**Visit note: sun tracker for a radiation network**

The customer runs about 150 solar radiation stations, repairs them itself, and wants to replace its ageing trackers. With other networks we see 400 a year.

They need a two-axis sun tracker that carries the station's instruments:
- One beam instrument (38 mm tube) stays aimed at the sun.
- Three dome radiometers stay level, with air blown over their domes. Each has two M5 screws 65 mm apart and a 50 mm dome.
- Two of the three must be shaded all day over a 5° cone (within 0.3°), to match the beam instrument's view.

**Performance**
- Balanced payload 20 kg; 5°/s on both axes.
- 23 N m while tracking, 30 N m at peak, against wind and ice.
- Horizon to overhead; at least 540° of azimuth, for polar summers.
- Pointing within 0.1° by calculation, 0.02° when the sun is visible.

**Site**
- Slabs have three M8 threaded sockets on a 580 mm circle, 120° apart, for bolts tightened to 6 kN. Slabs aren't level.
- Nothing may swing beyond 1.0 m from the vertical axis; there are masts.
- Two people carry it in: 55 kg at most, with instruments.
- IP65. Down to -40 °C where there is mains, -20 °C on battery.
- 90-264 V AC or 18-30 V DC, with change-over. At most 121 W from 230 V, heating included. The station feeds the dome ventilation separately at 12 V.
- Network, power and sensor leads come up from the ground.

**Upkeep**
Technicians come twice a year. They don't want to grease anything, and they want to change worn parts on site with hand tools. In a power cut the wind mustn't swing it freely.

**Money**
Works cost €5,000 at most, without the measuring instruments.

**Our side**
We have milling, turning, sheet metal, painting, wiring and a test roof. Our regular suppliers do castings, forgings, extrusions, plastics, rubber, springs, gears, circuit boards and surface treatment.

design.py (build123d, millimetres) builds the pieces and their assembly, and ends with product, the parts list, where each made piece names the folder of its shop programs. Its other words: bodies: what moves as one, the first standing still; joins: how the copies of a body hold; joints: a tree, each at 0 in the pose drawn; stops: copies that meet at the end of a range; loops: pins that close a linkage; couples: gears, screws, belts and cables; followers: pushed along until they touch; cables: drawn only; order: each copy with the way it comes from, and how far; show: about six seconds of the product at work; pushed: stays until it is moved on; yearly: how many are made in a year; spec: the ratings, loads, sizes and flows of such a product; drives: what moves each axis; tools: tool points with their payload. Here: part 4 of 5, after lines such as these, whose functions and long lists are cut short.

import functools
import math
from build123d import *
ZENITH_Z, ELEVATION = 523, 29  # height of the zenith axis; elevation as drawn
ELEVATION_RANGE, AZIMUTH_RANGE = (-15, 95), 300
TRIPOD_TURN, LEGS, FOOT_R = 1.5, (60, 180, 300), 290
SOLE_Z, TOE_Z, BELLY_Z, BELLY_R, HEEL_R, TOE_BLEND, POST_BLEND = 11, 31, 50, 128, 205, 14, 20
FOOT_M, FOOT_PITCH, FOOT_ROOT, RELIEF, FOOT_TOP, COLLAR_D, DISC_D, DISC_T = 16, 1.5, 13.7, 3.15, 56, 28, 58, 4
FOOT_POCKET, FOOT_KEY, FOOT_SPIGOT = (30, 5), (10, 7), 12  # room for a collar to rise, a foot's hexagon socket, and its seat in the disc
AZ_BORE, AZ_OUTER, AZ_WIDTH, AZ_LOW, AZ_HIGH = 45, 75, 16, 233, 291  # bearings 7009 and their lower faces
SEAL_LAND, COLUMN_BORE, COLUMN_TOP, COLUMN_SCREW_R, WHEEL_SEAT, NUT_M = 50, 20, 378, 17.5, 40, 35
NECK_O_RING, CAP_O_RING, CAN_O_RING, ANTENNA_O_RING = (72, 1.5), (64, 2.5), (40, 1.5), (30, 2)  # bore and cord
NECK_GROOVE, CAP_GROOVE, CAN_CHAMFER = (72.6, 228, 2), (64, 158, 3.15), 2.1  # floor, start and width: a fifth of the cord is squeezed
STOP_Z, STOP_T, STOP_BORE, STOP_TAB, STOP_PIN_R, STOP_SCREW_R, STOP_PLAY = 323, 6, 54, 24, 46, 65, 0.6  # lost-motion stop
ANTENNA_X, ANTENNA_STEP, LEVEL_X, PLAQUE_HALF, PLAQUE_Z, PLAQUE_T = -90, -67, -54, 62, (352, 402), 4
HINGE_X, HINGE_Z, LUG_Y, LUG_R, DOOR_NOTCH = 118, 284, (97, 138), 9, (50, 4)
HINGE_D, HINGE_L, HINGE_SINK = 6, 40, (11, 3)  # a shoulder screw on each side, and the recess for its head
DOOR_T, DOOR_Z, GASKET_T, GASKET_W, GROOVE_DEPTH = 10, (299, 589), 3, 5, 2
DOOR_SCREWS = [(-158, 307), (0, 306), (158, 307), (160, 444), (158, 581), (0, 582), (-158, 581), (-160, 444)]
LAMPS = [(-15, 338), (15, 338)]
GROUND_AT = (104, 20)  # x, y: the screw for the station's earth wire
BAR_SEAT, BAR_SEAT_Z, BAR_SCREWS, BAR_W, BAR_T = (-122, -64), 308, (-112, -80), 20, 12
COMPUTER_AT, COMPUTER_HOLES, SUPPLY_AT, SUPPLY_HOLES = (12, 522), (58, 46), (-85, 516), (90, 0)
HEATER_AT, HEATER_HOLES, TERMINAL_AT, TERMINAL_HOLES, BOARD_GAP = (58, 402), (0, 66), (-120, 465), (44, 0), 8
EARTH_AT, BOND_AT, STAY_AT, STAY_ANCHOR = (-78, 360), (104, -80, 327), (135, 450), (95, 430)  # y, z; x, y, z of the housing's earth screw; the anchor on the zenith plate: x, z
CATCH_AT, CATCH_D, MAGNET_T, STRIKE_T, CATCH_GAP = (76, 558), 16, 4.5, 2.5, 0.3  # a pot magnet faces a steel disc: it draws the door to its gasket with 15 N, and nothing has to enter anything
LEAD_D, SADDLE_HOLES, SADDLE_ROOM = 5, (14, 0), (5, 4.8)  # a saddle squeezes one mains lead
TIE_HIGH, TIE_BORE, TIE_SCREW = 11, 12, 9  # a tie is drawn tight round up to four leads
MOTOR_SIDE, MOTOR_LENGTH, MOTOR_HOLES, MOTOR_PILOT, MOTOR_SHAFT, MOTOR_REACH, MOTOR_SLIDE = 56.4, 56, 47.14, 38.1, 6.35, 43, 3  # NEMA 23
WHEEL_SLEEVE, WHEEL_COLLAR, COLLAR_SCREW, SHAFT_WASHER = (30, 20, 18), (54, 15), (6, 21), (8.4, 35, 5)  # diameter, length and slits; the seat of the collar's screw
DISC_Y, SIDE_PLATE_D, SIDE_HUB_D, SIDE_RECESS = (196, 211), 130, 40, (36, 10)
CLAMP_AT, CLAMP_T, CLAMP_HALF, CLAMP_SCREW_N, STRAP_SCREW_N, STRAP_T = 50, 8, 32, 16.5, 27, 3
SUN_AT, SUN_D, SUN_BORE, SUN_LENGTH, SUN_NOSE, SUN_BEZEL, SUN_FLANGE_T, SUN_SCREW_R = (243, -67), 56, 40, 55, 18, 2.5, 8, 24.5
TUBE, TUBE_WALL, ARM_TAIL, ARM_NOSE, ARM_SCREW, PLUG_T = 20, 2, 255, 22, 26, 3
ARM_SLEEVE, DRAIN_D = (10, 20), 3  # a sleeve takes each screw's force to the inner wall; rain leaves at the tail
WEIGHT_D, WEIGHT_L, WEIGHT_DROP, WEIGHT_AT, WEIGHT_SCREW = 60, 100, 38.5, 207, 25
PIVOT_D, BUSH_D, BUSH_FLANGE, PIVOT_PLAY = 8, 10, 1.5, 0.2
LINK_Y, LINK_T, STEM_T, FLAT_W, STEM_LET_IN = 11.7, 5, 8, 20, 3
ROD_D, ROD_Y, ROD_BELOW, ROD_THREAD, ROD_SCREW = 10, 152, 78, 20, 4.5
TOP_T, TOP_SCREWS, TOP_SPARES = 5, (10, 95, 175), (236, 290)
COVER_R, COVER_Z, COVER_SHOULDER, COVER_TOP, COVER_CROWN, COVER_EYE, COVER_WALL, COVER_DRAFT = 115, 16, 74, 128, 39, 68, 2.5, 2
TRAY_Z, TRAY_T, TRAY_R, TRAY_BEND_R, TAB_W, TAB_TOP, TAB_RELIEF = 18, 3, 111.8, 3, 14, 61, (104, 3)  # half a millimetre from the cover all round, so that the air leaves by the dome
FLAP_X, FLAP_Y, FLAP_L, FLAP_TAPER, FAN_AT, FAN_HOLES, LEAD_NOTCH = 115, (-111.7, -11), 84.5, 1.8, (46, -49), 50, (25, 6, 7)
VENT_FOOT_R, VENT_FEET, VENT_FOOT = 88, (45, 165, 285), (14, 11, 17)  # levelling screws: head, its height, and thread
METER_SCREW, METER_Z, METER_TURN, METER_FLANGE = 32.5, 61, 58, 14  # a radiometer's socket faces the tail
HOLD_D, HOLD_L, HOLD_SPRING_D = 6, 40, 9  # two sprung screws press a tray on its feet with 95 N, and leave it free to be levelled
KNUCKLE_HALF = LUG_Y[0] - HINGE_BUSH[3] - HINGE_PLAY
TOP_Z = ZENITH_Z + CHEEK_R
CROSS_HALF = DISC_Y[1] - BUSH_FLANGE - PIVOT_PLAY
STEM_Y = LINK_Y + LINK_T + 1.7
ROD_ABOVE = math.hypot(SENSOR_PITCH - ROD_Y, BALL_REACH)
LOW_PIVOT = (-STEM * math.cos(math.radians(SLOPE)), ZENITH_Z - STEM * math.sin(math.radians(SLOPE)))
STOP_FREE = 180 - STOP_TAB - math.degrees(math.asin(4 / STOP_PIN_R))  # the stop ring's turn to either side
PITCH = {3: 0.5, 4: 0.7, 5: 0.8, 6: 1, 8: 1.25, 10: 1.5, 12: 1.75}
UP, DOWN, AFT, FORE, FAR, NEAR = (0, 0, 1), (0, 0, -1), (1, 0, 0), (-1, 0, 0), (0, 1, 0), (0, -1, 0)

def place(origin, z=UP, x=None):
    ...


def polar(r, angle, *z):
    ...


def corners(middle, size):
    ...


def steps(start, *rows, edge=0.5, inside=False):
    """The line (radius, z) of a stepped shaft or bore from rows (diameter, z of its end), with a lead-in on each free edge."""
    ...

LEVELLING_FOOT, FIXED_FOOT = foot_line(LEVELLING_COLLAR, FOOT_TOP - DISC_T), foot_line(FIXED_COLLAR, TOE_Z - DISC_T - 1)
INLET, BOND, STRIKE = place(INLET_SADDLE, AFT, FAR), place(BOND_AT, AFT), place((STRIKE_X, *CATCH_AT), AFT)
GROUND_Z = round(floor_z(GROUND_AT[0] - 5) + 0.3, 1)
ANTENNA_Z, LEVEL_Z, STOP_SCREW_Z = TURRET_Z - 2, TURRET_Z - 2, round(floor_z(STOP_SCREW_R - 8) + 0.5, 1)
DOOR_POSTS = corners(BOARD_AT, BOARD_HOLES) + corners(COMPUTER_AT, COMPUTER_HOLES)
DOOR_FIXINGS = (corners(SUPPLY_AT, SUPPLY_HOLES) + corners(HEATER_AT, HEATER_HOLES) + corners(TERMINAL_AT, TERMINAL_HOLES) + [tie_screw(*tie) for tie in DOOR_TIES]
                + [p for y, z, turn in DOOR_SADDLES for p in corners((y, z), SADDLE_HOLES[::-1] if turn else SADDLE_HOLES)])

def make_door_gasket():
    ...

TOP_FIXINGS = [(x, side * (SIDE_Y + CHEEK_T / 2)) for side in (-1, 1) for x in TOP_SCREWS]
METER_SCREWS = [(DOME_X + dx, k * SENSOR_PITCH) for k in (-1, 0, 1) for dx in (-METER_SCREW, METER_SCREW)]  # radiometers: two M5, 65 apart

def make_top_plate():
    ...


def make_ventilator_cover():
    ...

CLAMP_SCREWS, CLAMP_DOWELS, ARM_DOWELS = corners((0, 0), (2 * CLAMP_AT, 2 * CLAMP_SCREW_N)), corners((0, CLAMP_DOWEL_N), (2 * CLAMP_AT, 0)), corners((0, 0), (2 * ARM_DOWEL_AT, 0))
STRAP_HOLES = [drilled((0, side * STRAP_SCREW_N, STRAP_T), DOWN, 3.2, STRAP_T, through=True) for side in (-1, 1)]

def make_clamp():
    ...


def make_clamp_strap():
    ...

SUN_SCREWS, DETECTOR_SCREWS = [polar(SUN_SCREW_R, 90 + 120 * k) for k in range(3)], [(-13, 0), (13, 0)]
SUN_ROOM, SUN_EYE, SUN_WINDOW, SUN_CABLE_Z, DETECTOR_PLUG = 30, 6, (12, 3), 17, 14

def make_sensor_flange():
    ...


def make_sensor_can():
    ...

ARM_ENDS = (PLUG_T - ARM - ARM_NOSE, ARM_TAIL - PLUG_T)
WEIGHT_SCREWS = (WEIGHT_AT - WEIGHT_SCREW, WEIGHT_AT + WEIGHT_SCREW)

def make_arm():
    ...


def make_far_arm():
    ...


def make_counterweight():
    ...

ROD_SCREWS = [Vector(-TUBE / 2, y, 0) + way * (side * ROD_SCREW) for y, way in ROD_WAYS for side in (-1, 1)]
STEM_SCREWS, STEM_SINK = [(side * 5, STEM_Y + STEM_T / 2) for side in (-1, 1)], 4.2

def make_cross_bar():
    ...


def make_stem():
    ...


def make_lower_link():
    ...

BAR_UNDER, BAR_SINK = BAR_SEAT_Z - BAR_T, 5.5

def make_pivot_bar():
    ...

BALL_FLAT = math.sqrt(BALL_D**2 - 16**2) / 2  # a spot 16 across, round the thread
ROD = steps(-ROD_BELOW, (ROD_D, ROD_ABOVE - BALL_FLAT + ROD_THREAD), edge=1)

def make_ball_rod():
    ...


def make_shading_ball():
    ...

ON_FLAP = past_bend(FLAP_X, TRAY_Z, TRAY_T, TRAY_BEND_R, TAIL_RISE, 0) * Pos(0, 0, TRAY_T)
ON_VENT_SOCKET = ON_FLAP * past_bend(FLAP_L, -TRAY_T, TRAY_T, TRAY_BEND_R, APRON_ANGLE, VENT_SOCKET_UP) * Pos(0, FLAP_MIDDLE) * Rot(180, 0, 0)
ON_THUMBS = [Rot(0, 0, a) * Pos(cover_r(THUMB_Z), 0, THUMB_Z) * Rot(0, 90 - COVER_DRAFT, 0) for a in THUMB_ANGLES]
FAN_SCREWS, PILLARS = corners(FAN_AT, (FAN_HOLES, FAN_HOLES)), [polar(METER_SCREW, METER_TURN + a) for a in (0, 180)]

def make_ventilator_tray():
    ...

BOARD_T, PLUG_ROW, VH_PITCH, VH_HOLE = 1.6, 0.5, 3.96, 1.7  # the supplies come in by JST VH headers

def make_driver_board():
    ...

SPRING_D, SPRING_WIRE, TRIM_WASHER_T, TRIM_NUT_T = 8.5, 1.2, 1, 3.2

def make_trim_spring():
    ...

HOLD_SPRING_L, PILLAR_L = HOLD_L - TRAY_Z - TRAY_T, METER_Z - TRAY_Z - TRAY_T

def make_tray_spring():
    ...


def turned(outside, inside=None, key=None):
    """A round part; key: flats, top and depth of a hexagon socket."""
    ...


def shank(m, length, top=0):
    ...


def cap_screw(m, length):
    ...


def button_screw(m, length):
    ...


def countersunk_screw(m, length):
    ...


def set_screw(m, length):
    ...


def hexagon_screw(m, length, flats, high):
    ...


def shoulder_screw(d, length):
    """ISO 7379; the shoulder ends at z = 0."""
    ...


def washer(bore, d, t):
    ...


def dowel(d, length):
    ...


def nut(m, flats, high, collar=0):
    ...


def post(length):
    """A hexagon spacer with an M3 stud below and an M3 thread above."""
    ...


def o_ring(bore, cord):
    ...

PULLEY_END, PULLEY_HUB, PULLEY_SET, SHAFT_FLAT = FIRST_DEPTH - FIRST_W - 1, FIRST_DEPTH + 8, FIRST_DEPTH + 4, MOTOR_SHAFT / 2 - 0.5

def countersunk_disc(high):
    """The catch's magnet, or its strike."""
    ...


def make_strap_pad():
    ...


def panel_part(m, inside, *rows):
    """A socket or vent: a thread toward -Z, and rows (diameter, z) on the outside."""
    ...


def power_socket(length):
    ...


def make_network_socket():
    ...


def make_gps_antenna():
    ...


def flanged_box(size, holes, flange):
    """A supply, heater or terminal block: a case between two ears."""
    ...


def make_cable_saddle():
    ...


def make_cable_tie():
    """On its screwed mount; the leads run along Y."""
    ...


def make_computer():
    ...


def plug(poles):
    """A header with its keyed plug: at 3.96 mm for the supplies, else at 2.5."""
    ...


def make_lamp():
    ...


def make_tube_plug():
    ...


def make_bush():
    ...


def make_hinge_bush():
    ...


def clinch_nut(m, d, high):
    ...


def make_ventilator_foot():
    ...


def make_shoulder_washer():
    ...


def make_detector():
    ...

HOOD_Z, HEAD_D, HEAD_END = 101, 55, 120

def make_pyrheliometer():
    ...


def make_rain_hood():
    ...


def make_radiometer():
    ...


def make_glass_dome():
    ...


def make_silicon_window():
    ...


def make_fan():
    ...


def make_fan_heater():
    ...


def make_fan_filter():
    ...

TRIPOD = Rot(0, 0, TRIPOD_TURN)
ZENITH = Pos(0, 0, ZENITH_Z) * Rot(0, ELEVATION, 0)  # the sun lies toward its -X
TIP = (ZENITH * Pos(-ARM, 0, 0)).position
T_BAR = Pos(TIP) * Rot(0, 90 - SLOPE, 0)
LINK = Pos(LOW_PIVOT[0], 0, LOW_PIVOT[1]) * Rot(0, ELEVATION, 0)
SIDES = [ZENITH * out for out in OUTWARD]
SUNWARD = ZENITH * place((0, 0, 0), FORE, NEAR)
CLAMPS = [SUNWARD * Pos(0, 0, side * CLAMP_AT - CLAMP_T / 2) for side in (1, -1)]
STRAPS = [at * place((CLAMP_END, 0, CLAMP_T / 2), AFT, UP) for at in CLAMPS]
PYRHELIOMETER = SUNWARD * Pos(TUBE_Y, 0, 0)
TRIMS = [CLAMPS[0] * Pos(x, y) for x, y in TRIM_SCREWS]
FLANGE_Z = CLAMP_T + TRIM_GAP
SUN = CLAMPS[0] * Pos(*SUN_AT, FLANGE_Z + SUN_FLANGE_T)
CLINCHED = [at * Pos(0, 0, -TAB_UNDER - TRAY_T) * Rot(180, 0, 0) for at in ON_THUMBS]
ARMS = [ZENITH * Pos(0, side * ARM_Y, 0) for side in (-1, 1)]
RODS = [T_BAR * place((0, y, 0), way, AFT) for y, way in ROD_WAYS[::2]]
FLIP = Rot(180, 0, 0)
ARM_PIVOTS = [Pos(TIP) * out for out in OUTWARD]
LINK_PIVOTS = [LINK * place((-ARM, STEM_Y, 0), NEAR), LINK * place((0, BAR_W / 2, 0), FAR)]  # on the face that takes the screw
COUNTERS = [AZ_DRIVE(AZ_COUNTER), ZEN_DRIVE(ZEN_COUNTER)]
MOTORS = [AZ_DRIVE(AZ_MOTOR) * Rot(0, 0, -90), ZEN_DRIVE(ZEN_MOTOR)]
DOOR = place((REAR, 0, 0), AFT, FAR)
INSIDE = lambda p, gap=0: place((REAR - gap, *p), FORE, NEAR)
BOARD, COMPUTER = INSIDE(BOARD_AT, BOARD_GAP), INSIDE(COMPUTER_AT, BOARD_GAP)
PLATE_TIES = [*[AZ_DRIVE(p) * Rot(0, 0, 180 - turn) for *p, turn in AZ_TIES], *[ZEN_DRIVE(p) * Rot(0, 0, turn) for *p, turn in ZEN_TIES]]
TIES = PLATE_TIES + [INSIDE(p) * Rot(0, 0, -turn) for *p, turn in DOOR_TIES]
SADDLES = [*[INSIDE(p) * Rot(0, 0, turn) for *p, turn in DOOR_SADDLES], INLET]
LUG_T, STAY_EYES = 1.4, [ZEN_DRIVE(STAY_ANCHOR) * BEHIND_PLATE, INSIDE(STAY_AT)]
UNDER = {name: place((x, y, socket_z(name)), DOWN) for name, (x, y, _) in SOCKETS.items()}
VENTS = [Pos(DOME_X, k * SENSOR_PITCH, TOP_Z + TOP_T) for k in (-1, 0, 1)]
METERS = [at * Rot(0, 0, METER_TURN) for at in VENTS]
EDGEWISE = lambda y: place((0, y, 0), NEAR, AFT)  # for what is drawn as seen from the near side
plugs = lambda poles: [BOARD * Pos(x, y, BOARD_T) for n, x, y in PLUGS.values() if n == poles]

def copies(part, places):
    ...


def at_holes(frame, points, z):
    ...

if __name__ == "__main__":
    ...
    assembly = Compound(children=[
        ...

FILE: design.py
        DOOR * Pos(0, 0, GROOVE_DEPTH - GASKET_T) * make_door_gasket(),  # Door gasket-1
        *copies(shoulder_screw(HINGE_D, HINGE_L), [place((HINGE_X, side * KNUCKLE_HALF, HINGE_Z), (0, side, 0)) for side in (-1, 1)]),  # Hinge pin
        *copies(make_hinge_bush(), [place((HINGE_X, side * LUG_Y[0], HINGE_Z), (0, -side, 0)) for side in (-1, 1)]),  # Hinge bush
        INSIDE(CATCH_AT) * countersunk_disc(MAGNET_T),  # Door catch-1
        STRIKE * countersunk_disc(STRIKE_T),  # Catch strike-1
        *copies(countersunk_screw(3, 10), [INSIDE(CATCH_AT, MAGNET_T - 0.04), STRIKE * Pos(0, 0, STRIKE_T - 0.04)]),  # Catch screw
        *copies(cap_screw(4, 14), at_holes(DOOR, DOOR_SCREWS, DOOR_T - 4)),  # Door screw
        *copies(make_lamp(), at_holes(DOOR, LAMPS, -1)),  # Lamp
        *copies(post(BOARD_GAP), [INSIDE(p) for p in DOOR_POSTS]),  # Board post
        BOARD * make_driver_board(),  # Driver board-1
        *copies(plug(2), plugs(2)),  # Supply plug
        *copies(plug(3), plugs(3)),  # Three-pole plug
        *copies(plug(4), plugs(4)),  # Four-pole plug
        *copies(plug(5), plugs(5)),  # Five-pole plug
        *copies(plug(6), plugs(6)),  # Six-pole plug
        COMPUTER * make_computer(),  # Computer-1
        *copies(cap_screw(3, 6), [INSIDE(p, BOARD_GAP + BOARD_T) for p in DOOR_POSTS]),  # Board screw
        INSIDE(SUPPLY_AT) * flanged_box((80, 72, 30), SUPPLY_HOLES, (100, 72)),  # Mains supply-1
        INSIDE(HEATER_AT) * flanged_box((34, 56, 20), HEATER_HOLES, (34, 76)),  # Heater-1
        INSIDE(TERMINAL_AT) * flanged_box((36, 24, 22), TERMINAL_HOLES, (52, 24)),  # Mains terminal-1
        *copies(make_cable_saddle(), SADDLES),  # Cable saddle
        *copies(make_cable_tie(), TIES),  # Cable tie
        *copies(cap_screw(3, 6), [at * Pos(0, -TIE_SCREW, 2) for at in PLATE_TIES]),  # Tie screw
        *copies(cap_screw(3, 8), at_holes(INLET, corners((0, 0), SADDLE_HOLES), 2)),  # Saddle screw
        *copies(cap_screw(3, 6), [INSIDE(p, 2) for p in DOOR_FIXINGS]),  # Fixing screw
        *copies(washer(4.3, 9, LUG_T), [INSIDE(EARTH_AT), BOND, BOND * Pos(0, 0, LUG_T)]),  # Earth lug
        INSIDE(EARTH_AT, LUG_T) * cap_screw(4, 6),  # Earth screw-1
        BOND * Pos(0, 0, 2 * LUG_T) * cap_screw(4, 10),  # Bonding screw-1
        *copies(washer(4.3, 10, LUG_T), STAY_EYES),  # Stay eye
        *copies(cap_screw(4, 6), [at * Pos(0, 0, LUG_T) for at in STAY_EYES]),  # Stay screw
        UNDER["AC"] * power_socket(31),  # Mains socket-1
        UNDER["DC"] * power_socket(27),  # DC socket-1
        UNDER["Ethernet"] * make_network_socket(),  # Network socket-1
        UNDER["Sun"] * panel_part(12, 9, (17, 3), (12, 7)),  # Sensor socket-1
        UNDER["Sun"] * turned(steps(7, (15, 20), (12, 36), (8, 46), edge=0.8)),  # Sensor plug-1
        UNDER["Breather"] * panel_part(12, 8, (17, 7)),  # Breather-1
        place((*GROUND_AT, GROUND_Z), DOWN) * button_screw(4, 8),  # Ground screw-1
        Pos(ANTENNA_X, 0, ANTENNA_Z) * make_gps_antenna(),  # GPS antenna-1
        Pos(ANTENNA_X, 0, ANTENNA_Z + 0.375 * ANTENNA_O_RING[1]) * o_ring(*ANTENNA_O_RING),  # Antenna O-ring-1
        Pos(LEVEL_X, 0, LEVEL_Z) * turned(steps(0, (13.9, 7)), [(0, 0), (0, 6.5), (4.5, 6.5), (4.5, 7)]),  # Bubble level-1
        Pos(0, 0, TOP_Z) * make_top_plate(),  # Top plate-1
        *copies(countersunk_screw(4, 16), at_holes(Location(), TOP_FIXINGS, TOP_Z + TOP_T - 0.02)),  # Top screw
        *copies(make_clamp(), CLAMPS),  # Clamp
        *copies(hexagon_screw(4, 25, 7, 2.8), [at * FLIP for at in at_holes(SIDES[0], CLAMP_SCREWS, DISC_Y[0])]),  # Clamp screw
        *copies(make_clamp_strap(), STRAPS),  # Clamp strap
        *copies(make_strap_pad(), STRAPS),  # Strap pad
        *copies(washer(3.2, 7, 0.5), [at * Pos(hole["at"]) for at in STRAPS for hole in STRAP_HOLES]),  # Strap washer
        *copies(cap_screw(3, 12), [at * Pos(hole["at"]) * Pos(0, 0, 0.5) for at in STRAPS for hole in STRAP_HOLES]),  # Strap screw
        PYRHELIOMETER * make_pyrheliometer(),  # Pyrheliometer-1
        PYRHELIOMETER * make_rain_hood(),  # Rain hood-1
        PYRHELIOMETER * Pos(0, 0, HEAD_END - 3) * dowel(17.9, 1.5),  # Pyrheliometer window-1
        PYRHELIOMETER * place((4, -HEAD_D / 2 - 5.5, HOOD_Z + 7), AFT) * cap_screw(4, 8),  # Hood screw-1
        *copies(cap_screw(4, 45), [at * Pos(0, 0, -TRIM_WASHER_T) * FLIP for at in TRIMS]),  # Trim screw
        *copies(make_shoulder_washer(), [at * Pos(0, 0, z) * turn for at in TRIMS for z, turn in ((0, FLIP), (CLAMP_T, Location()), (FLANGE_Z, FLIP), (FLANGE_Z + SUN_FLANGE_T, Location()))]),  # Shoulder washer
        *copies(nut(4, 7, TRIM_NUT_T), [at * Pos(0, 0, CLAMP_T + TRIM_WASHER_T) for at in TRIMS]),  # Trim nut
        *copies(make_trim_spring(), [at * Pos(0, 0, CLAMP_T + TRIM_WASHER_T + TRIM_NUT_T) for at in TRIMS]),  # Trim spring
        *copies(nut(4, 7, 3.2, 1.8), [at * Pos(0, 0, FLANGE_Z + SUN_FLANGE_T + TRIM_WASHER_T) for at in TRIMS]),  # Trim lock nut
        CLAMPS[0] * Pos(0, 0, FLANGE_Z) * make_sensor_flange(),  # Sensor flange-1
        SUN * make_detector(),  # Quadrant detector-1
        *copies(cap_screw(3, 8), at_holes(SUN, DETECTOR_SCREWS, 4)),  # Detector screw
        SUN * Pos(0, 0, 0.3 * CAN_CHAMFER) * o_ring(*CAN_O_RING),  # Can O-ring-1
        SUN * make_sensor_can(),  # Sensor can-1
        SUN * Pos(0, 0, SUN_LENGTH - SUN_WINDOW[1]) * dowel(*SUN_WINDOW),  # Sensor window-1
        SUN * place((0, -SUN_D / 2 + 8, SUN_CABLE_Z), NEAR) * turned(steps(-2, (10, -0.5), (8.6, 8), edge=0), steps(-2, (5, 8), edge=0, inside=True)),  # Sensor grommet-1
        *copies(cap_screw(3, 16), [at * FLIP for at in at_holes(SUN, SUN_SCREWS, -SUN_FLANGE_T)]),  # Can screw
        ARMS[0] * make_arm(),  # Arm-1
        ARMS[1] * make_far_arm(),  # Far arm-1
        *copies(make_tube_plug(), [at * place((x, 0, 0), way, FAR) for at in ARMS for x, way in zip(ARM_ENDS, (FORE, AFT))]),  # Tube plug
        *copies(washer(6.4, *ARM_SLEEVE), [at * Pos(side * ARM_SCREW, 0, DISC_Y[1] + TUBE_WALL) for at in SIDES for side in (-1, 1)]),  # Arm sleeve
        *copies(cap_screw(6, 35), [at * Pos(side * ARM_SCREW, 0, DISC_Y[1] + TUBE_WALL + ARM_SLEEVE[1]) for at in SIDES for side in (-1, 1)]),  # Arm screw
        *copies(make_counterweight(), [at * place((WEIGHT_AT, 0, -WEIGHT_DROP), AFT, FAR) for at in ARMS]),  # Counterweight
        *copies(cap_screw(6, 12), [at * Pos(x, 0, TUBE_WALL - TUBE / 2) for at in ARMS for x in WEIGHT_SCREWS]),  # Weight screw
        *copies(make_bush(), [at * turn for at in ARM_PIVOTS for turn in (Pos(0, 0, DISC_Y[1]) * FLIP, Pos(0, 0, DISC_Y[1] + TUBE))] + [at * Pos(0, 0, 1.7 + LINK_T) for at in LINK_PIVOTS]),  # Bush
        *copies(shoulder_screw(PIVOT_D, 25), [at * Pos(0, 0, CROSS_HALF) for at in ARM_PIVOTS]),  # Arm pivot
        *copies(shoulder_screw(PIVOT_D, 10), LINK_PIVOTS),  # Link pivot
        *copies(washer(8.4, 16, 1.6), [at * Pos(0, 0, CROSS_HALF + 25 - 1.6) for at in ARM_PIVOTS] + [at * Pos(0, 0, 10 - 1.6) for at in LINK_PIVOTS]),  # Pivot washer
        *copies(washer(8.4, 16, 1.6), LINK_PIVOTS),  # Thrust washer
        LINK_PIVOTS[0] * Pos(0, 0, -STEM_T - 3) * nut(6, 10, 3),  # Pivot nut-1
        T_BAR * make_cross_bar(),  # Cross bar-1
        T_BAR * Pos(0, STEM_Y + STEM_T / 2, 0) * make_stem(),  # Stem-1
        *copies(cap_screw(4, 25), at_holes(T_BAR, STEM_SCREWS, TUBE / 2 - STEM_SINK)),  # Stem screw
        *copies(make_ball_rod(), RODS),  # Ball rod
        *copies(make_shading_ball(), [at * Pos(0, 0, ROD_ABOVE) for at in RODS]),  # Shading ball
        *copies(set_screw(5, 5), [T_BAR * place(at, FORE) for at in ROD_SCREWS]),  # Rod screw
        LINK * Pos(0, LINK_Y + LINK_T / 2, 0) * make_lower_link(),  # Lower link-1
        EDGEWISE(BAR_W / 2) * make_pivot_bar(),  # Pivot bar-1
        *copies(cap_screw(5, 16), [place((x, 0, BAR_UNDER + BAR_SINK), DOWN) for x in BAR_SCREWS]),  # Bar screw
        LINK * place((0, -BAR_W / 2 + 1, 0), NEAR) * set_screw(6, 8),  # Pivot lock screw-1
        *copies(make_ventilator_tray(), VENTS),  # Ventilator tray
        *copies(clinch_nut(6, 11, 4), [at * place(polar(VENT_FOOT_R, a, TRAY_Z), DOWN) for at in VENTS for a in VENT_FEET]),  # Foot nut
        *copies(make_ventilator_foot(), [at * Pos(*polar(VENT_FOOT_R, a)) for at in VENTS for a in VENT_FEET]),  # Ventilator foot
        *copies(make_tray_spring(), at_holes(Location(), METER_SCREWS, TOP_Z + TOP_T + TRAY_Z + TRAY_T)),  # Tray spring
        *copies(shoulder_screw(HOLD_D, HOLD_L), at_holes(Location(), METER_SCREWS, TOP_Z + TOP_T)),  # Tray screw
        *copies(washer(5, 12, PILLAR_L), [p for at in VENTS for p in at_holes(at, PILLARS, TRAY_Z + TRAY_T)]),  # Radiometer spacer
        *copies(button_screw(5, 12), [p * FLIP for at in VENTS for p in at_holes(at, PILLARS, TRAY_Z)]),  # Spacer screw
        *copies(make_radiometer(), METERS[:2]),  # Pyranometer
        *copies(make_glass_dome(), [at * Pos(0, 0, COVER_TOP) for at in VENTS[:2]]),  # Glass dome
        *copies(dowel(22, 1), [at * Pos(0, 0, COVER_TOP) for at in VENTS[:2]]),  # Thermopile
        METERS[2] * make_radiometer(),  # Pyrgeometer-1
        VENTS[2] * Pos(0, 0, COVER_TOP) * make_silicon_window(),  # Silicon window-1
        *copies(cap_screw(5, 25), [p for at in VENTS for p in at_holes(at, PILLARS, METER_Z + METER_FLANGE)]),  # Radiometer screw
        *copies(make_fan(), [at * ON_FLAP * Pos(*FAN_AT) for at in VENTS]),  # Fan
        *copies(make_fan_heater(), [at * ON_FLAP * Pos(*FAN_AT, 25) for at in VENTS]),  # Fan heater
        *copies(button_screw(4, 12), [p for at in VENTS for p in at_holes(at * ON_FLAP, FAN_SCREWS[::3], 30)]),  # Heater screw

        *copies(make_fan_filter(), [at * ON_FLAP * Pos(*FAN_AT, -TRAY_T - 4) for at in VENTS]),  # Fan filter
        *copies(button_screw(4, 20), [p * FLIP for at in VENTS for p in at_holes(at * ON_FLAP, FAN_SCREWS, -TRAY_T - 4)]),  # Fan screw
        *copies(panel_part(8, 8, (12, 3), (8, 11)), [at * ON_VENT_SOCKET for at in VENTS]),  # Fan socket
        *copies(clinch_nut(4, 7.9, 2), [at * tab for at in VENTS for tab in CLINCHED]),  # Clinch nut
        *copies(make_ventilator_cover(), VENTS),  # Ventilator cover
        *copies(turned([*shank(4, 8), (4.5, 0), (4.5, 2), (7.5, 2), (7.5, 6, 1.5)], key=(3, 6, 2)), [at * thumb for at in VENTS for thumb in ON_THUMBS]),  # Thumb screw
    ])

# ---- The product
def made(material, finish, **more):
    return dict(material=material, finish=finish, **more)


def bought(name, finish=None, grams=None, material=None, *threads):
    return {key: value for key, value in dict(bought=name, finish=finish, grams=grams, material=material, threads=list(threads)).items() if value}


def thread(male, d, pitch, a, b):
    return {"male": male, "d": d, "pitch": pitch, "from": list(a), "to": list(b)}


def stud(d, pitch, length):
    return thread(True, d, pitch, (0, 0, 0), (0, 0, -length))


def n(piece, *numbers):
    return [f"{piece}-{k}" for k in numbers or (1,)]


def each(piece, count):
    return n(piece, *range(1, count + 1))


ALLOY, CASTING, STAINLESS, BRIGHT, BLACK, WHITE = "aluminium 6061-T6", "aluminium A356", "stainless steel 303", "aluminium", "#111111 paint", "#f4f4f2 paint"
MOTOR = "stepper motor NEMA 23, 56 long, 1.8 deg, 1.26 Nm, 2 A, M4 flange threads, 43 mm shaft with a short flat"
PYRHELIOMETER_NAME, PYRANOMETER, PYRGEOMETER = "pyrheliometer, 38 mm tube, with rain hood", "pyranometer, double dome, with bubble level", "pyrgeometer, with bubble level"
AZ_BEARING, SENSOR_PLUG = "angular contact ball bearing 7009, 45 x 75 x 16, of a matched pair DB with light preload", "M12 panel socket, 8 poles, with its seal and plug"
BRIDGE_BEARING_NAME, SMALL_SHOULDER_SCREW, STAINLESS_304, STEEL_TUBE = "ball bearing R4-2Z, 6.35 x 15.875 x 4.98", "shoulder screw ISO 7379 6 x 40, M5", "stainless steel 304", "structural steel S355"
PIECES = {
    "Tripod": made(CASTING, "#b4b6b8 paint"), "Fixed foot": made(STAINLESS, "stainless steel"), "Levelling foot": made(STAINLESS, "stainless steel"),
    "Foot disc": made(STAINLESS, "stainless steel"), "Base flange": made(ALLOY, BRIGHT), "Column": made(STAINLESS, "stainless steel"),
    "Inner spacer": made(STEEL_TUBE, "steel"), "Outer spacer": made(STEEL_TUBE, "steel"), "Wheel spacer": made(ALLOY, BRIGHT), "Seal ring": made(ALLOY, BLACK),
    "Stop ring": made(STAINLESS_304, "stainless steel"), "Azimuth wheel": made(ALLOY, BRIGHT), "Zenith wheel": made(ALLOY, BRIGHT),
    "Azimuth first wheel": made(ALLOY, BRIGHT), "Zenith first wheel": made(ALLOY, BRIGHT), "Housing": made(CASTING, WHITE),
    "Azimuth plate": made(ALLOY, BRIGHT), "Zenith plate": made(ALLOY, BRIGHT), "Bearing sleeve": made(ALLOY, BRIGHT), "Countershaft": made(STAINLESS, "stainless steel"),
    "Pinion flange": made(ALLOY, BRIGHT), "Home flag": made(STAINLESS_304, "stainless steel"), "Zenith shaft": made(STAINLESS, "stainless steel"),
    "Cheek": made(ALLOY, "#dedfe0 paint"), "Bearing cap": made(ALLOY, BRIGHT), "Side plate": made(ALLOY, BRIGHT), "Door": made(ALLOY, WHITE),
    "Door gasket": made("foam", "black rubber"), "Driver board": made("FR4", "green plastic"), "Top plate": made(ALLOY, "#e6e7e8 paint"),
    "Clamp": made(ALLOY, BRIGHT), "Clamp strap": made(STAINLESS_304, "stainless steel"), "Trim spring": made(STAINLESS_304, "stainless steel"),
    "Sensor flange": made(ALLOY, BRIGHT), "Sensor can": made(ALLOY, BRIGHT), "Arm": made("aluminium 6063-T6", BLACK), "Far arm": made("aluminium 6063-T6", BLACK),
    "Counterweight": made("free-cutting steel 11SMnPb30", BLACK), "Cross bar": made(ALLOY, BLACK), "Stem": made(ALLOY, BLACK),
    "Ball rod": made(ALLOY, BLACK), "Shading ball": made("acetal (POM)", "#111111 plastic"), "Lower link": made(ALLOY, BLACK),
    "Pivot bar": made(ALLOY, BLACK), "Ventilator tray": made("aluminium 5052-H32", BRIGHT), "Ventilator cover": made("ASA", "#f6f6f4 plastic"),
    "Motor bridge": made(ALLOY, BRIGHT), "Taper bush": made(STAINLESS, "stainless steel"), "Long tube": made(ALLOY, BRIGHT), "Short tube": made(ALLOY, BRIGHT),
    "Tray spring": made(STAINLESS_304, "stainless steel"), "Zenith flag": made(STAINLESS_304, "stainless steel"),
    "Sensor bracket": made(STAINLESS_304, "stainless steel"), "Ear shim": made(STAINLESS_304, "stainless steel"),
}
for name, piece in PIECES.items():
    piece["folder"] = name.lower().replace(" ", "_")
for name in ("Fixed foot", "Levelling foot"):
    PIECES[name]["threads"] = [thread(True, FOOT_M, FOOT_PITCH, (0, 0, 10), (0, 0, (FIXED_FOOT if name == "Fixed foot" else LEVELLING_FOOT)[-1][1]))]
PIECES["Tripod"]["threads"] = [thread(False, FOOT_M, FOOT_PITCH, polar(FOOT_R, leg, SOLE_Z + FOOT_POCKET[1] * (leg != LEGS[0])), polar(FOOT_R, leg, TOE_Z)) for leg in LEGS]
PIECES["Ball rod"]["threads"] = [thread(True, ROD_D, PITCH[ROD_D], (0, 0, ROD[-1][1] - ROD_THREAD - 2), (0, 0, ROD[-1][1]))]
PIECES["Shading ball"]["threads"] = [thread(False, ROD_D, PITCH[ROD_D], (0, 0, -BALL_FLAT), (0, 0, ROD_THREAD + 2 - BALL_FLAT))]
# Screws in the drives, the hinge, the linkage and the weights are laid in threadlocker, and the shaft washers in flange sealant, which closes the keyways
STANDARD = {
    "ISO4762 M3x6": ["Board screw", "Fixing screw", "Tie screw"], "ISO4762 M3x8": ["Saddle screw", "Detector screw"], "ISO4762 M3x12": ["Strap screw"],
    "ISO4762 M3x16": ["Can screw"], "ISO4762 M4x6": ["Earth screw", "Stay screw"], "ISO4762 M4x10": ["Bonding screw", "Bracket screw"], "ISO4762 M4x14": ["Door screw"], "ISO4762 M4x18": ["Sleeve screw"],
    "ISO4017 M4x25": ["Clamp screw"], "ISO4762 M4x25": ["Stem screw"], "ISO4762 M5x16": ["Bar screw"], "ISO4762 M5x25": ["Cap screw", "Radiometer screw"], "ISO4762 M5x30": ["Plate screw"],
    "ISO4762 M6x12": ["Weight screw"], "ISO4762 M6x16": ["Column screw"], "ISO4762 M6x18": ["Collar screw"], "ISO4762 M6x22": ["Tripod bolt"], "ISO4762 M6x35": ["Arm screw"], "ISO4762 M8x25": ["Stop screw"],
    "ISO7380 M3x6": ["Sensor screw"], "ISO7380 M3x8": ["Flag screw"], "ISO7380 M4x20": ["Motor screw", "Fan screw"], "ISO7089 M3": ["Strap washer"], "ISO2338 4x12": ["Clamp dowel"], "ISO2338 5x12": ["Arm dowel"],
    "ISO7380 M4x8": ["Ground screw"], "ISO7380 M4x12": ["Heater screw"], "ISO7380 M5x10": ["End screw"], "ISO7380 M5x12": ["Spacer screw"], "ISO7380 M8x20": ["Shaft screw"],
    "ISO10642 M3x10": ["Seal ring screw", "Catch screw"], "ISO10642 M4x16": ["Top screw"], "ISO4026 M3x6": ["Pulley screw"], "ISO4026 M5x5": ["Rod screw"],
    "ISO4026 M6x8": ["Pivot lock screw"], "ISO4032 M4": ["Trim nut"], "ISO10511 M4": ["Trim lock nut"], "ISO4035 M6": ["Pivot nut"], "CLINCH M4": ["Clinch nut"], "CLINCH M6": ["Foot nut"],
    "ISO7089 M6": ["Tripod washer"], "ISO7089 M8": ["Pivot washer"], "ISO2338 5x16": ["Column dowel", "Cheek dowel"], "ISO2338 6x24": ["Nose dowel"],
    "BEARING 6002": ["Counter inner ring", "Counter outer ring"], "BEARING 6201": ["Tail inner ring", "Tail outer ring"], "BEARING 6205": ["Zenith inner ring", "Zenith outer ring"],
}
PIECES |= {piece: bought(name, "steel" if name.startswith("BEARING") else "stainless steel") for name, pieces in STANDARD.items() for piece in pieces}
PIECES |= {f"{where} O-ring": bought("ORING {}x{}".format(*size)) for where, size in (("Neck", NECK_O_RING), ("Cap", CAP_O_RING), ("Can", CAN_O_RING), ("Antenna", ANTENNA_O_RING))}
PIECES |= {
    "Azimuth inner ring": bought(AZ_BEARING, "steel", 90), "Azimuth outer ring": bought(AZ_BEARING, "steel", 160),
    "Azimuth seal": bought("shaft seal 50 x 62 x 7", "black rubber", 10, "rubber NBR"), "Zenith seal": bought("shaft seal 40 x 52 x 7", "black rubber", 8, "rubber NBR"),
    "Lock nut": bought("bearing lock nut KM7, M35 x 1.5, self-locking", "steel", 55, None, thread(False, NUT_M, 1.5, (0, 0, 0), (0, 0, 8))),
    "Column key": bought("parallel key DIN 6885 A 12 x 8 x 28", "steel", 19), "Counter key": bought("parallel key DIN 6885 A 4 x 4 x 14", "steel", 2),
    "Wheel key": bought("parallel key DIN 6885 A 8 x 7 x 32", "steel", 13), "Side key": bought("parallel key DIN 6885 A 8 x 7 x 16", "steel", 6),
    "End washer": bought("large washer 5.3 x 18 x 1.2", "stainless steel", 2), "Shaft washer": bought("heavy washer 8.4 x 35 x 5", "stainless steel", 35),
    "Shim ring": bought("shim ring 25 x 32 x 1", "steel", 2.4), "Backing ring": bought("support ring 42 x 51.5 x 3", "steel", 16), "Thrust washer": bought("NYLON M8"),
    "Wave spring": bought("wave spring washer for a 52 mm bearing seat, 3.5 free, 120 N at 2", "steel", 3, "spring steel") | {"flexible": True},
    "Circlip": bought("circlip DIN 472 52 x 2", "blackened steel", 8, "spring steel") | {"flexible": True},
    "Wheel stop pin": bought("hardened dowel pin ISO 8734 8 x 40", "steel", 16), "Zenith stop pin": bought("hardened stainless dowel pin ISO 8734 6 x 18", "stainless steel", 4),
    "Stop screw seal": bought("bonded sealing washer M8, 8.7 x 14 x 1", "stainless steel", 1), "Arm sleeve": bought("spacer 10 x 6.4 x 20", "stainless steel", 7),
    "Motor": bought(MOTOR, "#222222 paint", 720, None, *[thread(False, 4, 0.7, (x, y, 0), (x, y, 8)) for x, y in corners((0, 0), (MOTOR_HOLES, MOTOR_HOLES))]),
    "Motor shaft": bought(MOTOR, "steel", 18),
    "Motor pulley": bought("timing pulley AT3, 15 teeth, flanged, for a 16 mm belt, bore 6.35", "steel", 25, None, thread(False, 3, 0.5, (9, 0, PULLEY_SET), (3.2, 0, PULLEY_SET))),
    "Bridge inner ring": bought(BRIDGE_BEARING_NAME, "steel", 1.4), "Bridge outer ring": bought(BRIDGE_BEARING_NAME, "steel", 3.2),
    "Wheel collar": bought("slit clamp collar 30 x 54 x 15, for an M6 screw", "blackened steel", 165, None, thread(False, 6, 1, (-1, COLLAR_SCREW[1], 0), (-16, COLLAR_SCREW[1], 0))),
    "Door catch": bought("neodymium pot magnet 16 x 4.5, countersunk, 40 N, to 120 C", "zinc steel", 6), "Catch strike": bought("steel strike disc 16 x 2.5, countersunk", "zinc steel", 3.5),
    "Strap pad": bought("self-adhesive rubber pad 24 x 8 x 4, 60 Shore A", "black rubber", 1, "rubber EPDM"), "Hinge pin": bought(SMALL_SHOULDER_SCREW, "stainless steel", 12, None, stud(5, 0.8, 9.5)),
    "Azimuth belt": bought("toothed belt 32 AT5 / 610, steel cords", "#3a3a3a rubber", 65, "TPU"), "Zenith belt": bought("toothed belt 32 AT5 / 420, steel cords", "#3a3a3a rubber", 45, "TPU"),
    "Azimuth first belt": bought("toothed belt 16 AT3 / 399, steel cords", "#3a3a3a rubber", 15, "TPU"), "Zenith first belt": bought("toothed belt 16 AT3 / 600, steel cords", "#3a3a3a rubber", 22, "TPU"),
    "Board post": bought("hexagon spacer M3 x 8, male-female", "brass", 2, None, stud(3, 0.5, 5), thread(False, 3, 0.5, (0, 0, BOARD_GAP), (0, 0, BOARD_GAP - 6))),
    "Home sensor": bought("slotted optical sensor 5 V, NPN, slot 5 mm, repeats within 0.01 mm", "black plastic", 6), "Lamp": bought("LED 5 mm, long lens, 20 mA", "#58b060 plastic", 1),
    "Supply plug": bought("header and plug VH, 2 poles, 10 A, contacts for 0.33 to 0.83 mm2", "white plastic", 2), "Three-pole plug": bought("header and plug XH, 3 poles", "white plastic", 1),
    "Four-pole plug": bought("header and plug XH, 4 poles, 3 A", "white plastic", 1), "Five-pole plug": bought("header and plug XH, 5 poles", "white plastic", 1),
    "Six-pole plug": bought("header and plug XH, 6 poles", "white plastic", 2),
    "Computer": bought("single-board computer 5 V 3 W with Ethernet and GPS receiver", "green plastic", 55),
    "Mains supply": bought("enclosed power supply 90-264 V AC to 24 V 60 W, with input fuse", "zinc steel", 260),
    "Heater": bought("PTC enclosure heater 230 V 100 W with thermostat and thermal fuse", BLACK, 110), "Earth lug": bought("earth ring terminal M4 with toothed washer", "brass", 0.5),
    "Mains terminal": bought("covered terminal block, 3 poles, 250 V, with a 5 x 20 fuse T 2.5 A in the live pole", "grey plastic", 25),
    "Cable saddle": bought("cord grip saddle for a 5 mm lead", "white plastic", 1, "PA6"), "Cable tie": bought("cable tie 3.6 on a screw mount M3", "white plastic", 1, "PA6"),
    "Stay eye": bought("eye M4 of a braided nylon lanyard 4 x 230, 3 kN", "stainless steel", 0.7), "Hinge bush": bought("flanged plain bush 6 x 8 x 11", "black plastic", 0.4, "acetal (POM)"),
    "Mains socket": bought("panel socket M20, 3 poles, 250 V 10 A, IP67, with gasket and cap", "black plastic", 30, None, stud(20, 1.5, 10)),
    "DC socket": bought("panel socket M20, 2 poles, 30 V 5 A, IP67, with gasket and cap", "black plastic", 28, None, stud(20, 1.5, 10)),
    "Network socket": bought("RJ45 panel socket M20, IP67, with gasket and cap", "black plastic", 34, None, stud(20, 1.5, 10)),
    "Sensor socket": bought(SENSOR_PLUG, "stainless steel", 14, None, stud(12, 1, 9)), "Sensor plug": bought(SENSOR_PLUG, "stainless steel", 20),
    "Breather": bought("membrane vent M12 x 1, with seal", "#d8d8d8 plastic", 3, None, stud(12, 1, 8)),
    "GPS antenna": bought("GPS patch antenna 3.3 V, stud M12 x 1, base grooved for an O-ring", "white plastic", 35, None, stud(12, 1, 12)),
    "Bubble level": bought("circular bubble level 14 x 7", "black plastic", 2),
    "Pyrheliometer": bought(PYRHELIOMETER_NAME, BRIGHT, 860), "Rain hood": bought(PYRHELIOMETER_NAME, BLACK, 25, None, thread(False, 4, 0.7, (-2, -HEAD_D / 2 - 5.5, HOOD_Z + 7), (-4, -HEAD_D / 2 - 5.5, HOOD_Z + 7))),
    "Pyrheliometer window": bought(PYRHELIOMETER_NAME, "#151520 plastic", 1), "Hood screw": bought(PYRHELIOMETER_NAME, "stainless steel", 2, None, stud(4, 0.7, 8)),
    "Trim screw": bought("socket cap screw M4 x 45, threaded to the head", "stainless steel", 4, None, stud(4, 0.7, 45)),
    "Shoulder washer": bought("nylon shoulder washer M4", "white plastic", 0.1, "PA6"), "Quadrant detector": bought("four-quadrant photodiode with aperture and amplifier, 5 V", "green plastic", 10),
    "Sensor window": bought("filter glass 12 x 3", "#8a8f96 plastic", 1, "glass"), "Sensor grommet": bought("sealing strain-relief grommet for a 5 mm cable in an 8 mm hole", "black rubber", 0.4, "rubber EPDM"),
    "Tube plug": bought("tube plug 20 x 20 x 2", "black plastic", 2, "LDPE"), "Bush": bought("flanged plain bush 8 x 10 x 4", "black plastic", 0.5, "acetal (POM)"),
    "Arm pivot": bought("shoulder screw ISO 7379 8 x 25, M6", "stainless steel", 17, None, stud(6, 1, 11)), "Link pivot": bought("shoulder screw ISO 7379 8 x 10, M6", "stainless steel", 11, None, stud(6, 1, 11)),
    "Ventilator foot": bought("knurled levelling screw M6 x 17, head 14 x 11", "stainless steel", 16, None, thread(True, 6, 1, (0, 0, VENT_FOOT[1]), (0, 0, sum(VENT_FOOT[1:])))),
    "Tray screw": bought(SMALL_SHOULDER_SCREW, "stainless steel", 12, None, stud(5, 0.8, 9.5)),
    "Radiometer spacer": bought("round spacer 12 x 40, tapped M5 through", BRIGHT, 10, None, thread(False, 5, 0.8, (0, 0, 0), (0, 0, PILLAR_L))),
    "Fan heater": bought("finned heater for a 60 mm fan, 12 V 5.5 W", BRIGHT, 20),
    "Pyranometer": bought(PYRANOMETER, BRIGHT, 860), "Glass dome": bought(PYRANOMETER, "clear", 25, "glass"), "Thermopile": bought(PYRANOMETER, BLACK, 2),
    "Pyrgeometer": bought(PYRGEOMETER, BRIGHT, 590), "Silicon window": bought(PYRGEOMETER, "#303038 paint", 8),
    "Fan": bought("fan 60 x 25, 12 V 5 W, IP55", "black plastic", 90, None, *[thread(False, 4, 0.7, (x, y, 0), (x, y, 25)) for x, y in corners((0, 0), (FAN_HOLES, FAN_HOLES))]),
    "Fan filter": bought("fan grille 60 with mesh and foam filter", "#9a9a9a plastic", 10), "Fan socket": bought("M8 panel socket, 4 poles, 12 V", "stainless steel", 6, None, stud(8, 1, 8)),
    "Thumb screw": bought("knurled thumb screw M4 x 8", "stainless steel", 7, None, stud(4, 0.7, 8)),
}

AXES = ("azimuth", "zenith")
FIRST_WHEELS, OUT_WHEELS = ("Azimuth first wheel-1", "Zenith first wheel-1"), ("Azimuth wheel-1", "Zenith wheel-1")
FIRST_BELTS, OUT_BELTS = ("Azimuth first belt-1", "Zenith first belt-1"), ("Azimuth belt-1", "Zenith belt-1")
COUNTS = {"Sleeve screw": 8, "Motor screw": 8, "Bracket screw": 4, "Sensor screw": 4, "Seal ring screw": 6, "Cap screw": 8, "Plate screw": 6, "Ear shim": 3, "Nose dowel": 4, "Pinion flange": 4,
          "Door screw": 8, "Board post": 8, "Board screw": 8, "Fixing screw": len(DOOR_FIXINGS), "Cable saddle": len(SADDLES), "Cable tie": len(TIES), "Tie screw": len(PLATE_TIES), "Earth lug": 3, "Shim ring": 3,
          "Three-pole plug": 3, "Top screw": 6, "Ventilator tray": 3, "Clinch nut": 6, "Foot nut": 9, "Ventilator foot": 9, "Tray spring": 6, "Tray screw": 6,
          "Radiometer spacer": 6, "Spacer screw": 6, "Radiometer screw": 6, "Fan": 3, "Fan heater": 3, "Heater screw": 6, "Fan filter": 3, "Fan screw": 12, "Fan socket": 3, "Ventilator cover": 3,
          "Thumb screw": 6, "Clamp screw": 4, "Strap screw": 4, "Trim screw": 3, "Shoulder washer": 12, "Trim nut": 3, "Trim spring": 3, "Trim lock nut": 3, "Can screw": 3, "Tube plug": 4,
          "Strap washer": 4, "Arm dowel": 4, "Arm sleeve": 4, "Arm screw": 4, "Weight screw": 4, "Rod screw": 6}


def every(*pieces):
    """All copies of pieces that come in pairs, or in the numbers above."""
    return [copy for piece in pieces for copy in each(piece, COUNTS.get(piece, 2))]


def one(*pieces):
    return [f"{piece}-1" for piece in pieces]


# With its eight screws out the magnet keeps the door shut. Pulled open, it swings down on its pins until the stay, a nylon cord that stretches, holds it level; it is listed with the housing
BODIES = {
    "base": one("Tripod"),
    "stop ring": one("Stop ring"),
    "housing": one("Housing", "Outer spacer", "Seal ring", "Azimuth seal", "Stop screw", "Azimuth plate", "Zenith plate", "Door", "Door gasket", "Door catch", "Catch strike", "Driver board", "Five-pole plug", "Six-pole plug", "Computer",
                   "Mains supply", "Heater", "Mains terminal", "Earth screw", "Bonding screw", "Neck O-ring", "Stop screw seal", "Backing ring", "Wave spring",
                   "Mains socket", "DC socket", "Network socket", "Sensor socket", "Sensor plug", "Breather", "Ground screw", "GPS antenna", "Antenna O-ring", "Bubble level",
                   "Top plate", "Pivot bar", "Pivot lock screw", "Pyrgeometer", "Silicon window")
    + every("Azimuth outer ring", "Seal ring screw", "Nose dowel", "Plate screw", "Ear shim", "Bearing sleeve", "Sleeve screw", "Counter outer ring", "Tail outer ring", "Motor", "Motor screw",
            "Motor bridge", "Bridge outer ring", "Sensor bracket", "Bracket screw",
            "Home sensor", "Sensor screw", "Cheek", "Cheek dowel", "Bearing cap", "Cap screw", "Zenith outer ring", "Zenith seal", "Hinge pin", "Hinge bush", "Catch screw", "Door screw", "Lamp",
            "Board post", "Supply plug", "Three-pole plug", "Four-pole plug", "Board screw", "Fixing screw", "Top screw", "Bar screw", "Ventilator tray", "Foot nut", "Ventilator foot", "Tray spring",
            "Tray screw", "Radiometer spacer", "Spacer screw", "Pyranometer", "Glass dome", "Thermopile", "Radiometer screw", "Fan", "Fan heater", "Heater screw", "Fan filter", "Fan screw", "Fan socket",
            "Ventilator cover", "Thumb screw", "Clinch nut", "Cap O-ring", "Circlip", "Earth lug", "Cable saddle", "Saddle screw", "Cable tie", "Tie screw", "Stay eye", "Stay screw")
    + [*FIRST_BELTS, *OUT_BELTS, "Link pivot-2", "Pivot washer-4", "Thrust washer-2"],
    "zenith": one("Zenith shaft", "Zenith wheel", "Wheel key", "Long tube", "Short tube", "Pyrheliometer", "Rain hood", "Pyrheliometer window", "Hood screw", "Sensor flange", "Quadrant detector", "Sensor can",
                  "Sensor window", "Sensor grommet", "Can O-ring", "Arm", "Far arm", "Zenith flag", "Wheel collar", "Collar screw")
    + every("Zenith inner ring", "Shim ring", "Side key", "Side plate", "Zenith stop pin", "Shaft washer", "Shaft screw", "Clamp", "Clamp screw", "Clamp strap", "Strap screw", "Trim screw", "Shoulder washer",
            "Trim nut", "Trim spring", "Trim lock nut", "Detector screw", "Can screw", "Tube plug", "Arm sleeve", "Arm screw", "Counterweight", "Weight screw",
            "Taper bush", "Arm dowel", "Clamp dowel", "Strap pad", "Strap washer")
    + n("Flag screw", 4, 5) + each("Bush", 4),
    "T-bar": one("Cross bar", "Stem", "Link pivot", "Thrust washer", "Pivot nut") + every("Stem screw", "Ball rod", "Shading ball", "Rod screw", "Arm pivot") + each("Pivot washer", 3),
    "link": one("Lower link") + n("Bush", 5, 6),
}
JOINTS = [
    {"name": "azimuth", "type": "hinge", "on": "base", "moves": "housing", "at": [0, 0, AZ_HIGH], "axis": UP, "range": [-AZIMUTH_RANGE, AZIMUTH_RANGE]},
    {"name": "zenith", "type": "hinge", "on": "housing", "moves": "zenith", "at": [0, 0, ZENITH_Z], "axis": FAR, "range": [end - ELEVATION for end in ELEVATION_RANGE]},
    {"name": "T-bar", "type": "hinge", "on": "zenith", "moves": "T-bar", "at": tuple(TIP), "axis": FAR},
    {"name": "link", "type": "hinge", "on": "housing", "moves": "link", "at": [LOW_PIVOT[0], LINK_Y, LOW_PIVOT[1]], "axis": FAR},
    {"name": "stop ring", "type": "hinge", "on": "base", "moves": "stop ring", "at": [0, 0, STOP_Z], "axis": UP, "range": [TRIPOD_TURN - STOP_FREE, TRIPOD_TURN + STOP_FREE]},
]
COUPLES = []
for k, axis in enumerate(AXES):
    i = k + 1
    BODIES[f"{axis} countershaft"] = [FIRST_WHEELS[k], *n("Countershaft", i), *n("Pinion flange", 2 * i - 1, 2 * i), *n("Counter key", i),
                                      *n("Counter inner ring", i), *n("Tail inner ring", i), *n("End washer", i), *n("End screw", i)]
    BODIES[f"{axis} rotor"] = n("Motor shaft", i) + n("Motor pulley", i) + n("Pulley screw", i) + n("Bridge inner ring", i)
    for part, at in (("countershaft", COUNTERS[k]), ("rotor", MOTORS[k])):
        JOINTS.append({"name": f"{axis} {part}", "type": "hinge", "on": "housing", "moves": f"{axis} {part}", "at": tuple(at.position), "axis": (UP, FAR)[k]})
    COUPLES += [{"follows": f"{axis} countershaft", "drive": axis, "between": [f"Countershaft-{i}", OUT_WHEELS[k]], "belt": OUT_BELTS[k]},
                {"follows": f"{axis} rotor", "drive": f"{axis} countershaft", "between": [f"Motor pulley-{i}", FIRST_WHEELS[k]], "belt": FIRST_BELTS[k]}]


def pairs(a, b, how):
    return [[p, q, how] for p, q in zip(a, b)]


JOINS = [
    *pairs(each("Foot disc", 3), ["Fixed foot-1", *every("Levelling foot")], "rests"),
    *pairs(one("Column dowel", "Wheel stop pin", "Wheel spacer", "Azimuth seal", "Sensor grommet"), one("Column", "Azimuth wheel", "Azimuth wheel", "Seal ring", "Sensor can"), "press"),
    *pairs(every("Nose dowel", "Cheek dowel", "Hinge bush"), one("Azimuth plate", "Azimuth plate", "Zenith plate", "Zenith plate", "Housing", "Housing", "Housing", "Housing"), "press"),
    *pairs(every("Azimuth inner ring", "Pinion flange"), one("Column") * 2 + n("Countershaft", 1, 1, 2, 2), "press"),
    *pairs(every("Foot nut"), n("Ventilator tray", 1, 1, 1, 2, 2, 2, 3, 3, 3), "press"),
    *pairs(every("Arm dowel", "Clamp dowel"), n("Side plate", 1, 1, 2, 2, 1, 1), "press"),
    *pairs(every("Zenith stop pin", "Zenith seal", "Bridge outer ring"), every("Side plate", "Bearing cap", "Motor bridge"), "press"),
    *pairs(every("Tube plug") + each("Bush", 6), one("Arm", "Arm", "Far arm", "Far arm") * 2 + one("Lower link") * 2, "press"),
    *pairs(every("Counter outer ring", "Tail outer ring", "Clinch nut"), every("Bearing sleeve") * 2 + n("Ventilator tray", 1, 1, 2, 2, 3, 3), "press"),
    *pairs(every("Counter inner ring", "Tail inner ring"), every("Countershaft") * 2, "press"),
    *pairs(one("Bubble level", "Sensor window", "Pyrheliometer window", "Door gasket") + every("Lamp", "Strap pad"), one("Housing", "Sensor can", "Pyrheliometer", "Door", "Door", "Door") + every("Clamp strap"), "glue"),
    *[[copy, "Driver board-1", "solder"] for copy in every("Supply plug", "Three-pole plug", "Four-pole plug") + one("Five-pole plug", "Six-pole plug")],
    *pairs(every("Strap pad") + one("Rain hood", "Wheel collar"), one("Pyrheliometer") * 3 + one("Zenith wheel"), "clamp"),
]


# ---- Order of assembly. The belts are endless, and go round their wheels while slack; listed as wound
# A first belt's bight is laid into the bridge's window, and the motor's pulley comes up through it.
# The azimuth belt is laid round the open wheel, and the drive, 16 mm back, is lowered into its loop; it is changed the same way, through the door.
# The zenith wheel is hung in its belt from the pinion, 10 mm back, before the shaft goes in. The plate screws then draw both belts tight.
# The collar is tightened after the shaft's end screws, and the home sensors go in last.
def put(what, way=None, travel=30, *then):
    what = [what] if isinstance(what, str) else what
    if then:
        return {"put": what, "path": [[round(v * travel, 2) for v in way], *then]}
    return {"put": what} | ({"from": [round(v, 5) for v in way], "travel": travel} if way else {})


def group(name, *steps):
    return {"group": name, "steps": list(steps)}


def z_of(frame, sign=1):
    return tuple(Plane(frame).z_dir * sign)


def x_of(frame):
    return tuple(Plane(frame).x_dir)


OUT_AT_REAR, SUNWAY, ABOVE_ARM, ALONG_ROD, FLAP_UP = [300, 0, 0], z_of(SUNWARD), z_of(ZENITH), z_of(T_BAR), z_of(ON_FLAP)
BEHIND = z_of(SUNWARD, -1)
ORDER, side_steps = [], []
for k, axis in enumerate(AXES):
    i, inward, outward = k + 1, z_of(COUNTERS[k]), z_of(COUNTERS[k], -1)
    rings = lambda where: n(f"{where} inner ring", i) + n(f"{where} outer ring", i)
    two, four, ties = lambda piece: n(piece, 2 * i - 1, 2 * i), lambda piece: n(piece, *range(4 * k + 1, 4 * k + 5)), ((1, 2), (3, 4, 5))[k]
    ORDER += [
        # The first bearing is pressed by its inner ring and then by its outer, the second by both at once, so that the balls bear no force.
        group(f"{axis} countershaft", put(f"Countershaft-{i}"), put(f"Pinion flange-{2 * i - 1}", outward, 95), put(f"Pinion flange-{2 * i}", inward), put(rings("Counter"), outward, 90),
              put(f"Bearing sleeve-{i}", outward, 90), put(rings("Tail"), outward), put(f"Counter key-{i}", AFT)),
        group(f"{axis} motor", put(n("Motor", i) + n("Motor shaft", i)), put(f"Motor pulley-{i}", outward, 40), put(f"Pulley screw-{i}", x_of(MOTORS[k]))),
        group(f"{axis} bridge", put(f"Motor bridge-{i}"), put(rings("Bridge"), outward)),
        group(f"{axis} sensor", put(f"Sensor bracket-{i}"), put(f"Home sensor-{i}", FORE), put(two("Sensor screw"), FORE)),
        group(f"{axis} drive", put(f"{axis.title()} plate-1"), put(two("Nose dowel"), FORE), put(n("Cable tie", *ties), inward), put(n("Tie screw", *ties), inward),
              put(f"@{axis} countershaft", inward, 40), put(four("Sleeve screw"), outward), put(f"@{axis} bridge", outward), put(f"@{axis} motor", inward, 50), put(four("Motor screw"), outward),
              put(FIRST_WHEELS[k], outward), put(f"End washer-{i}", outward), put(f"End screw-{i}", outward), {"put": [FIRST_BELTS[k]], "in_place": "wound"}, *[put("Stay eye-1", FAR), put("Stay screw-1", FAR)] * k),
    ]
for k, (out, inward) in enumerate(((NEAR, FAR), (FAR, NEAR))):
    i = k + 1
    ORDER.append(group(f"cap {i}", put(f"Bearing cap-{i}"), put(("Backing ring-1", "Wave spring-1")[k], inward), put(n("Zenith inner ring", i) + n("Zenith outer ring", i), inward),
                       put(f"Circlip-{i}", inward), put(f"Cheek-{i}", inward), put(f"Cap O-ring-{i}", inward)))
    side_steps += [put(f"@cap {i}", out, 70), put(n("Cap screw", *range(4 * k + 1, 4 * k + 5)), out, 45), *[put(shim, out, 45) for shim in (n("Shim ring", 1, 2), n("Shim ring", 3))[k]],
                   put(f"Taper bush-{i}", out, 45), put(f"Side key-{i}", BEHIND, 4.5, [0, out[1] * 45, 0]), put(f"Zenith seal-{i}", out),
                   put(f"@side plate {i}", out, 50), put(f"Shaft washer-{i}", out), put(f"Shaft screw-{i}", out)]
    ORDER.append(group(f"arm {i}", put(("Arm-1", "Far arm-1")[k]), put(f"Tube plug-{2 * i - 1}", SUNWAY), put(f"Tube plug-{2 * i}", BEHIND), put(f"Bush-{2 * i - 1}", inward), put(f"Bush-{2 * i}", out)))
    ORDER.append(group(f"strap {i}", put(f"Clamp strap-{i}"), put(f"Strap pad-{i}", FAR)))
    ORDER.append(group(f"ball {i}", put(f"Ball rod-{i}"), put(f"Shading ball-{i}", z_of(RODS[k]))))
trim = lambda j: n("Shoulder washer", j, j + 4, j + 8)
ORDER += [
    group("azimuth wheel", put("Azimuth wheel-1"), put("Wheel stop pin-1", DOWN, 45), put("Stop ring-1", DOWN), put("Wheel spacer-1", DOWN), put("Home flag-1", UP), put(each("Flag screw", 3), UP)),
    group("zenith wheel", put("Zenith wheel-1"), put("Zenith flag-1", NEAR), put(n("Flag screw", 4, 5), NEAR)),
    group("seal ring", put("Seal ring-1"), put("Azimuth seal-1", UP), put("Neck O-ring-1", UP)),
    group("column", put("Column-1"), put("Column dowel-1", DOWN), put(one("Azimuth inner ring", "Azimuth outer ring"), UP, 150), put("Inner spacer-1", UP, 135), put("Outer spacer-1", UP, 135),
          put(n("Azimuth inner ring", 2) + n("Azimuth outer ring", 2), UP, 95), put("Column key-1", x_of(TRIPOD))),
    group("zenith shaft", put("Zenith shaft-1"), put("Wheel key-1", BEHIND)),
    group("sun sensor", put("Sensor flange-1"), put("Quadrant detector-1", SUNWAY), put(every("Detector screw"), SUNWAY), put("Can O-ring-1", SUNWAY), put("Sensor can-1", SUNWAY),
          put(every("Can screw"), BEHIND),
          put("Sensor window-1", SUNWAY), put("Sensor grommet-1", z_of(ZENITH, -1)), put(trim(3), BEHIND), put(trim(4), SUNWAY)),
    group("front clamp", put("Clamp-1"), put(trim(1), BEHIND), put(trim(2), SUNWAY), put(every("Trim screw"), BEHIND, 50), put(every("Trim nut"), SUNWAY, 45), put(every("Trim spring"), SUNWAY, 40),
          put("@sun sensor", SUNWAY), put(every("Trim lock nut"), SUNWAY, 10)),
    group("side plate 1", put("Side plate-1"), put("Zenith stop pin-1", FAR), put(n("Arm dowel", 1, 2) + every("Clamp dowel"), NEAR), put("@front clamp", NEAR), put("Clamp-2", NEAR), put(every("Clamp screw"), FAR)),
    group("side plate 2", put("Side plate-2"), put("Zenith stop pin-2", NEAR), put(n("Arm dowel", 3, 4), FAR)),
    group("board", put("Driver board-1"), put(every("Supply plug", "Three-pole plug", "Four-pole plug") + one("Five-pole plug", "Six-pole plug"), FORE)),
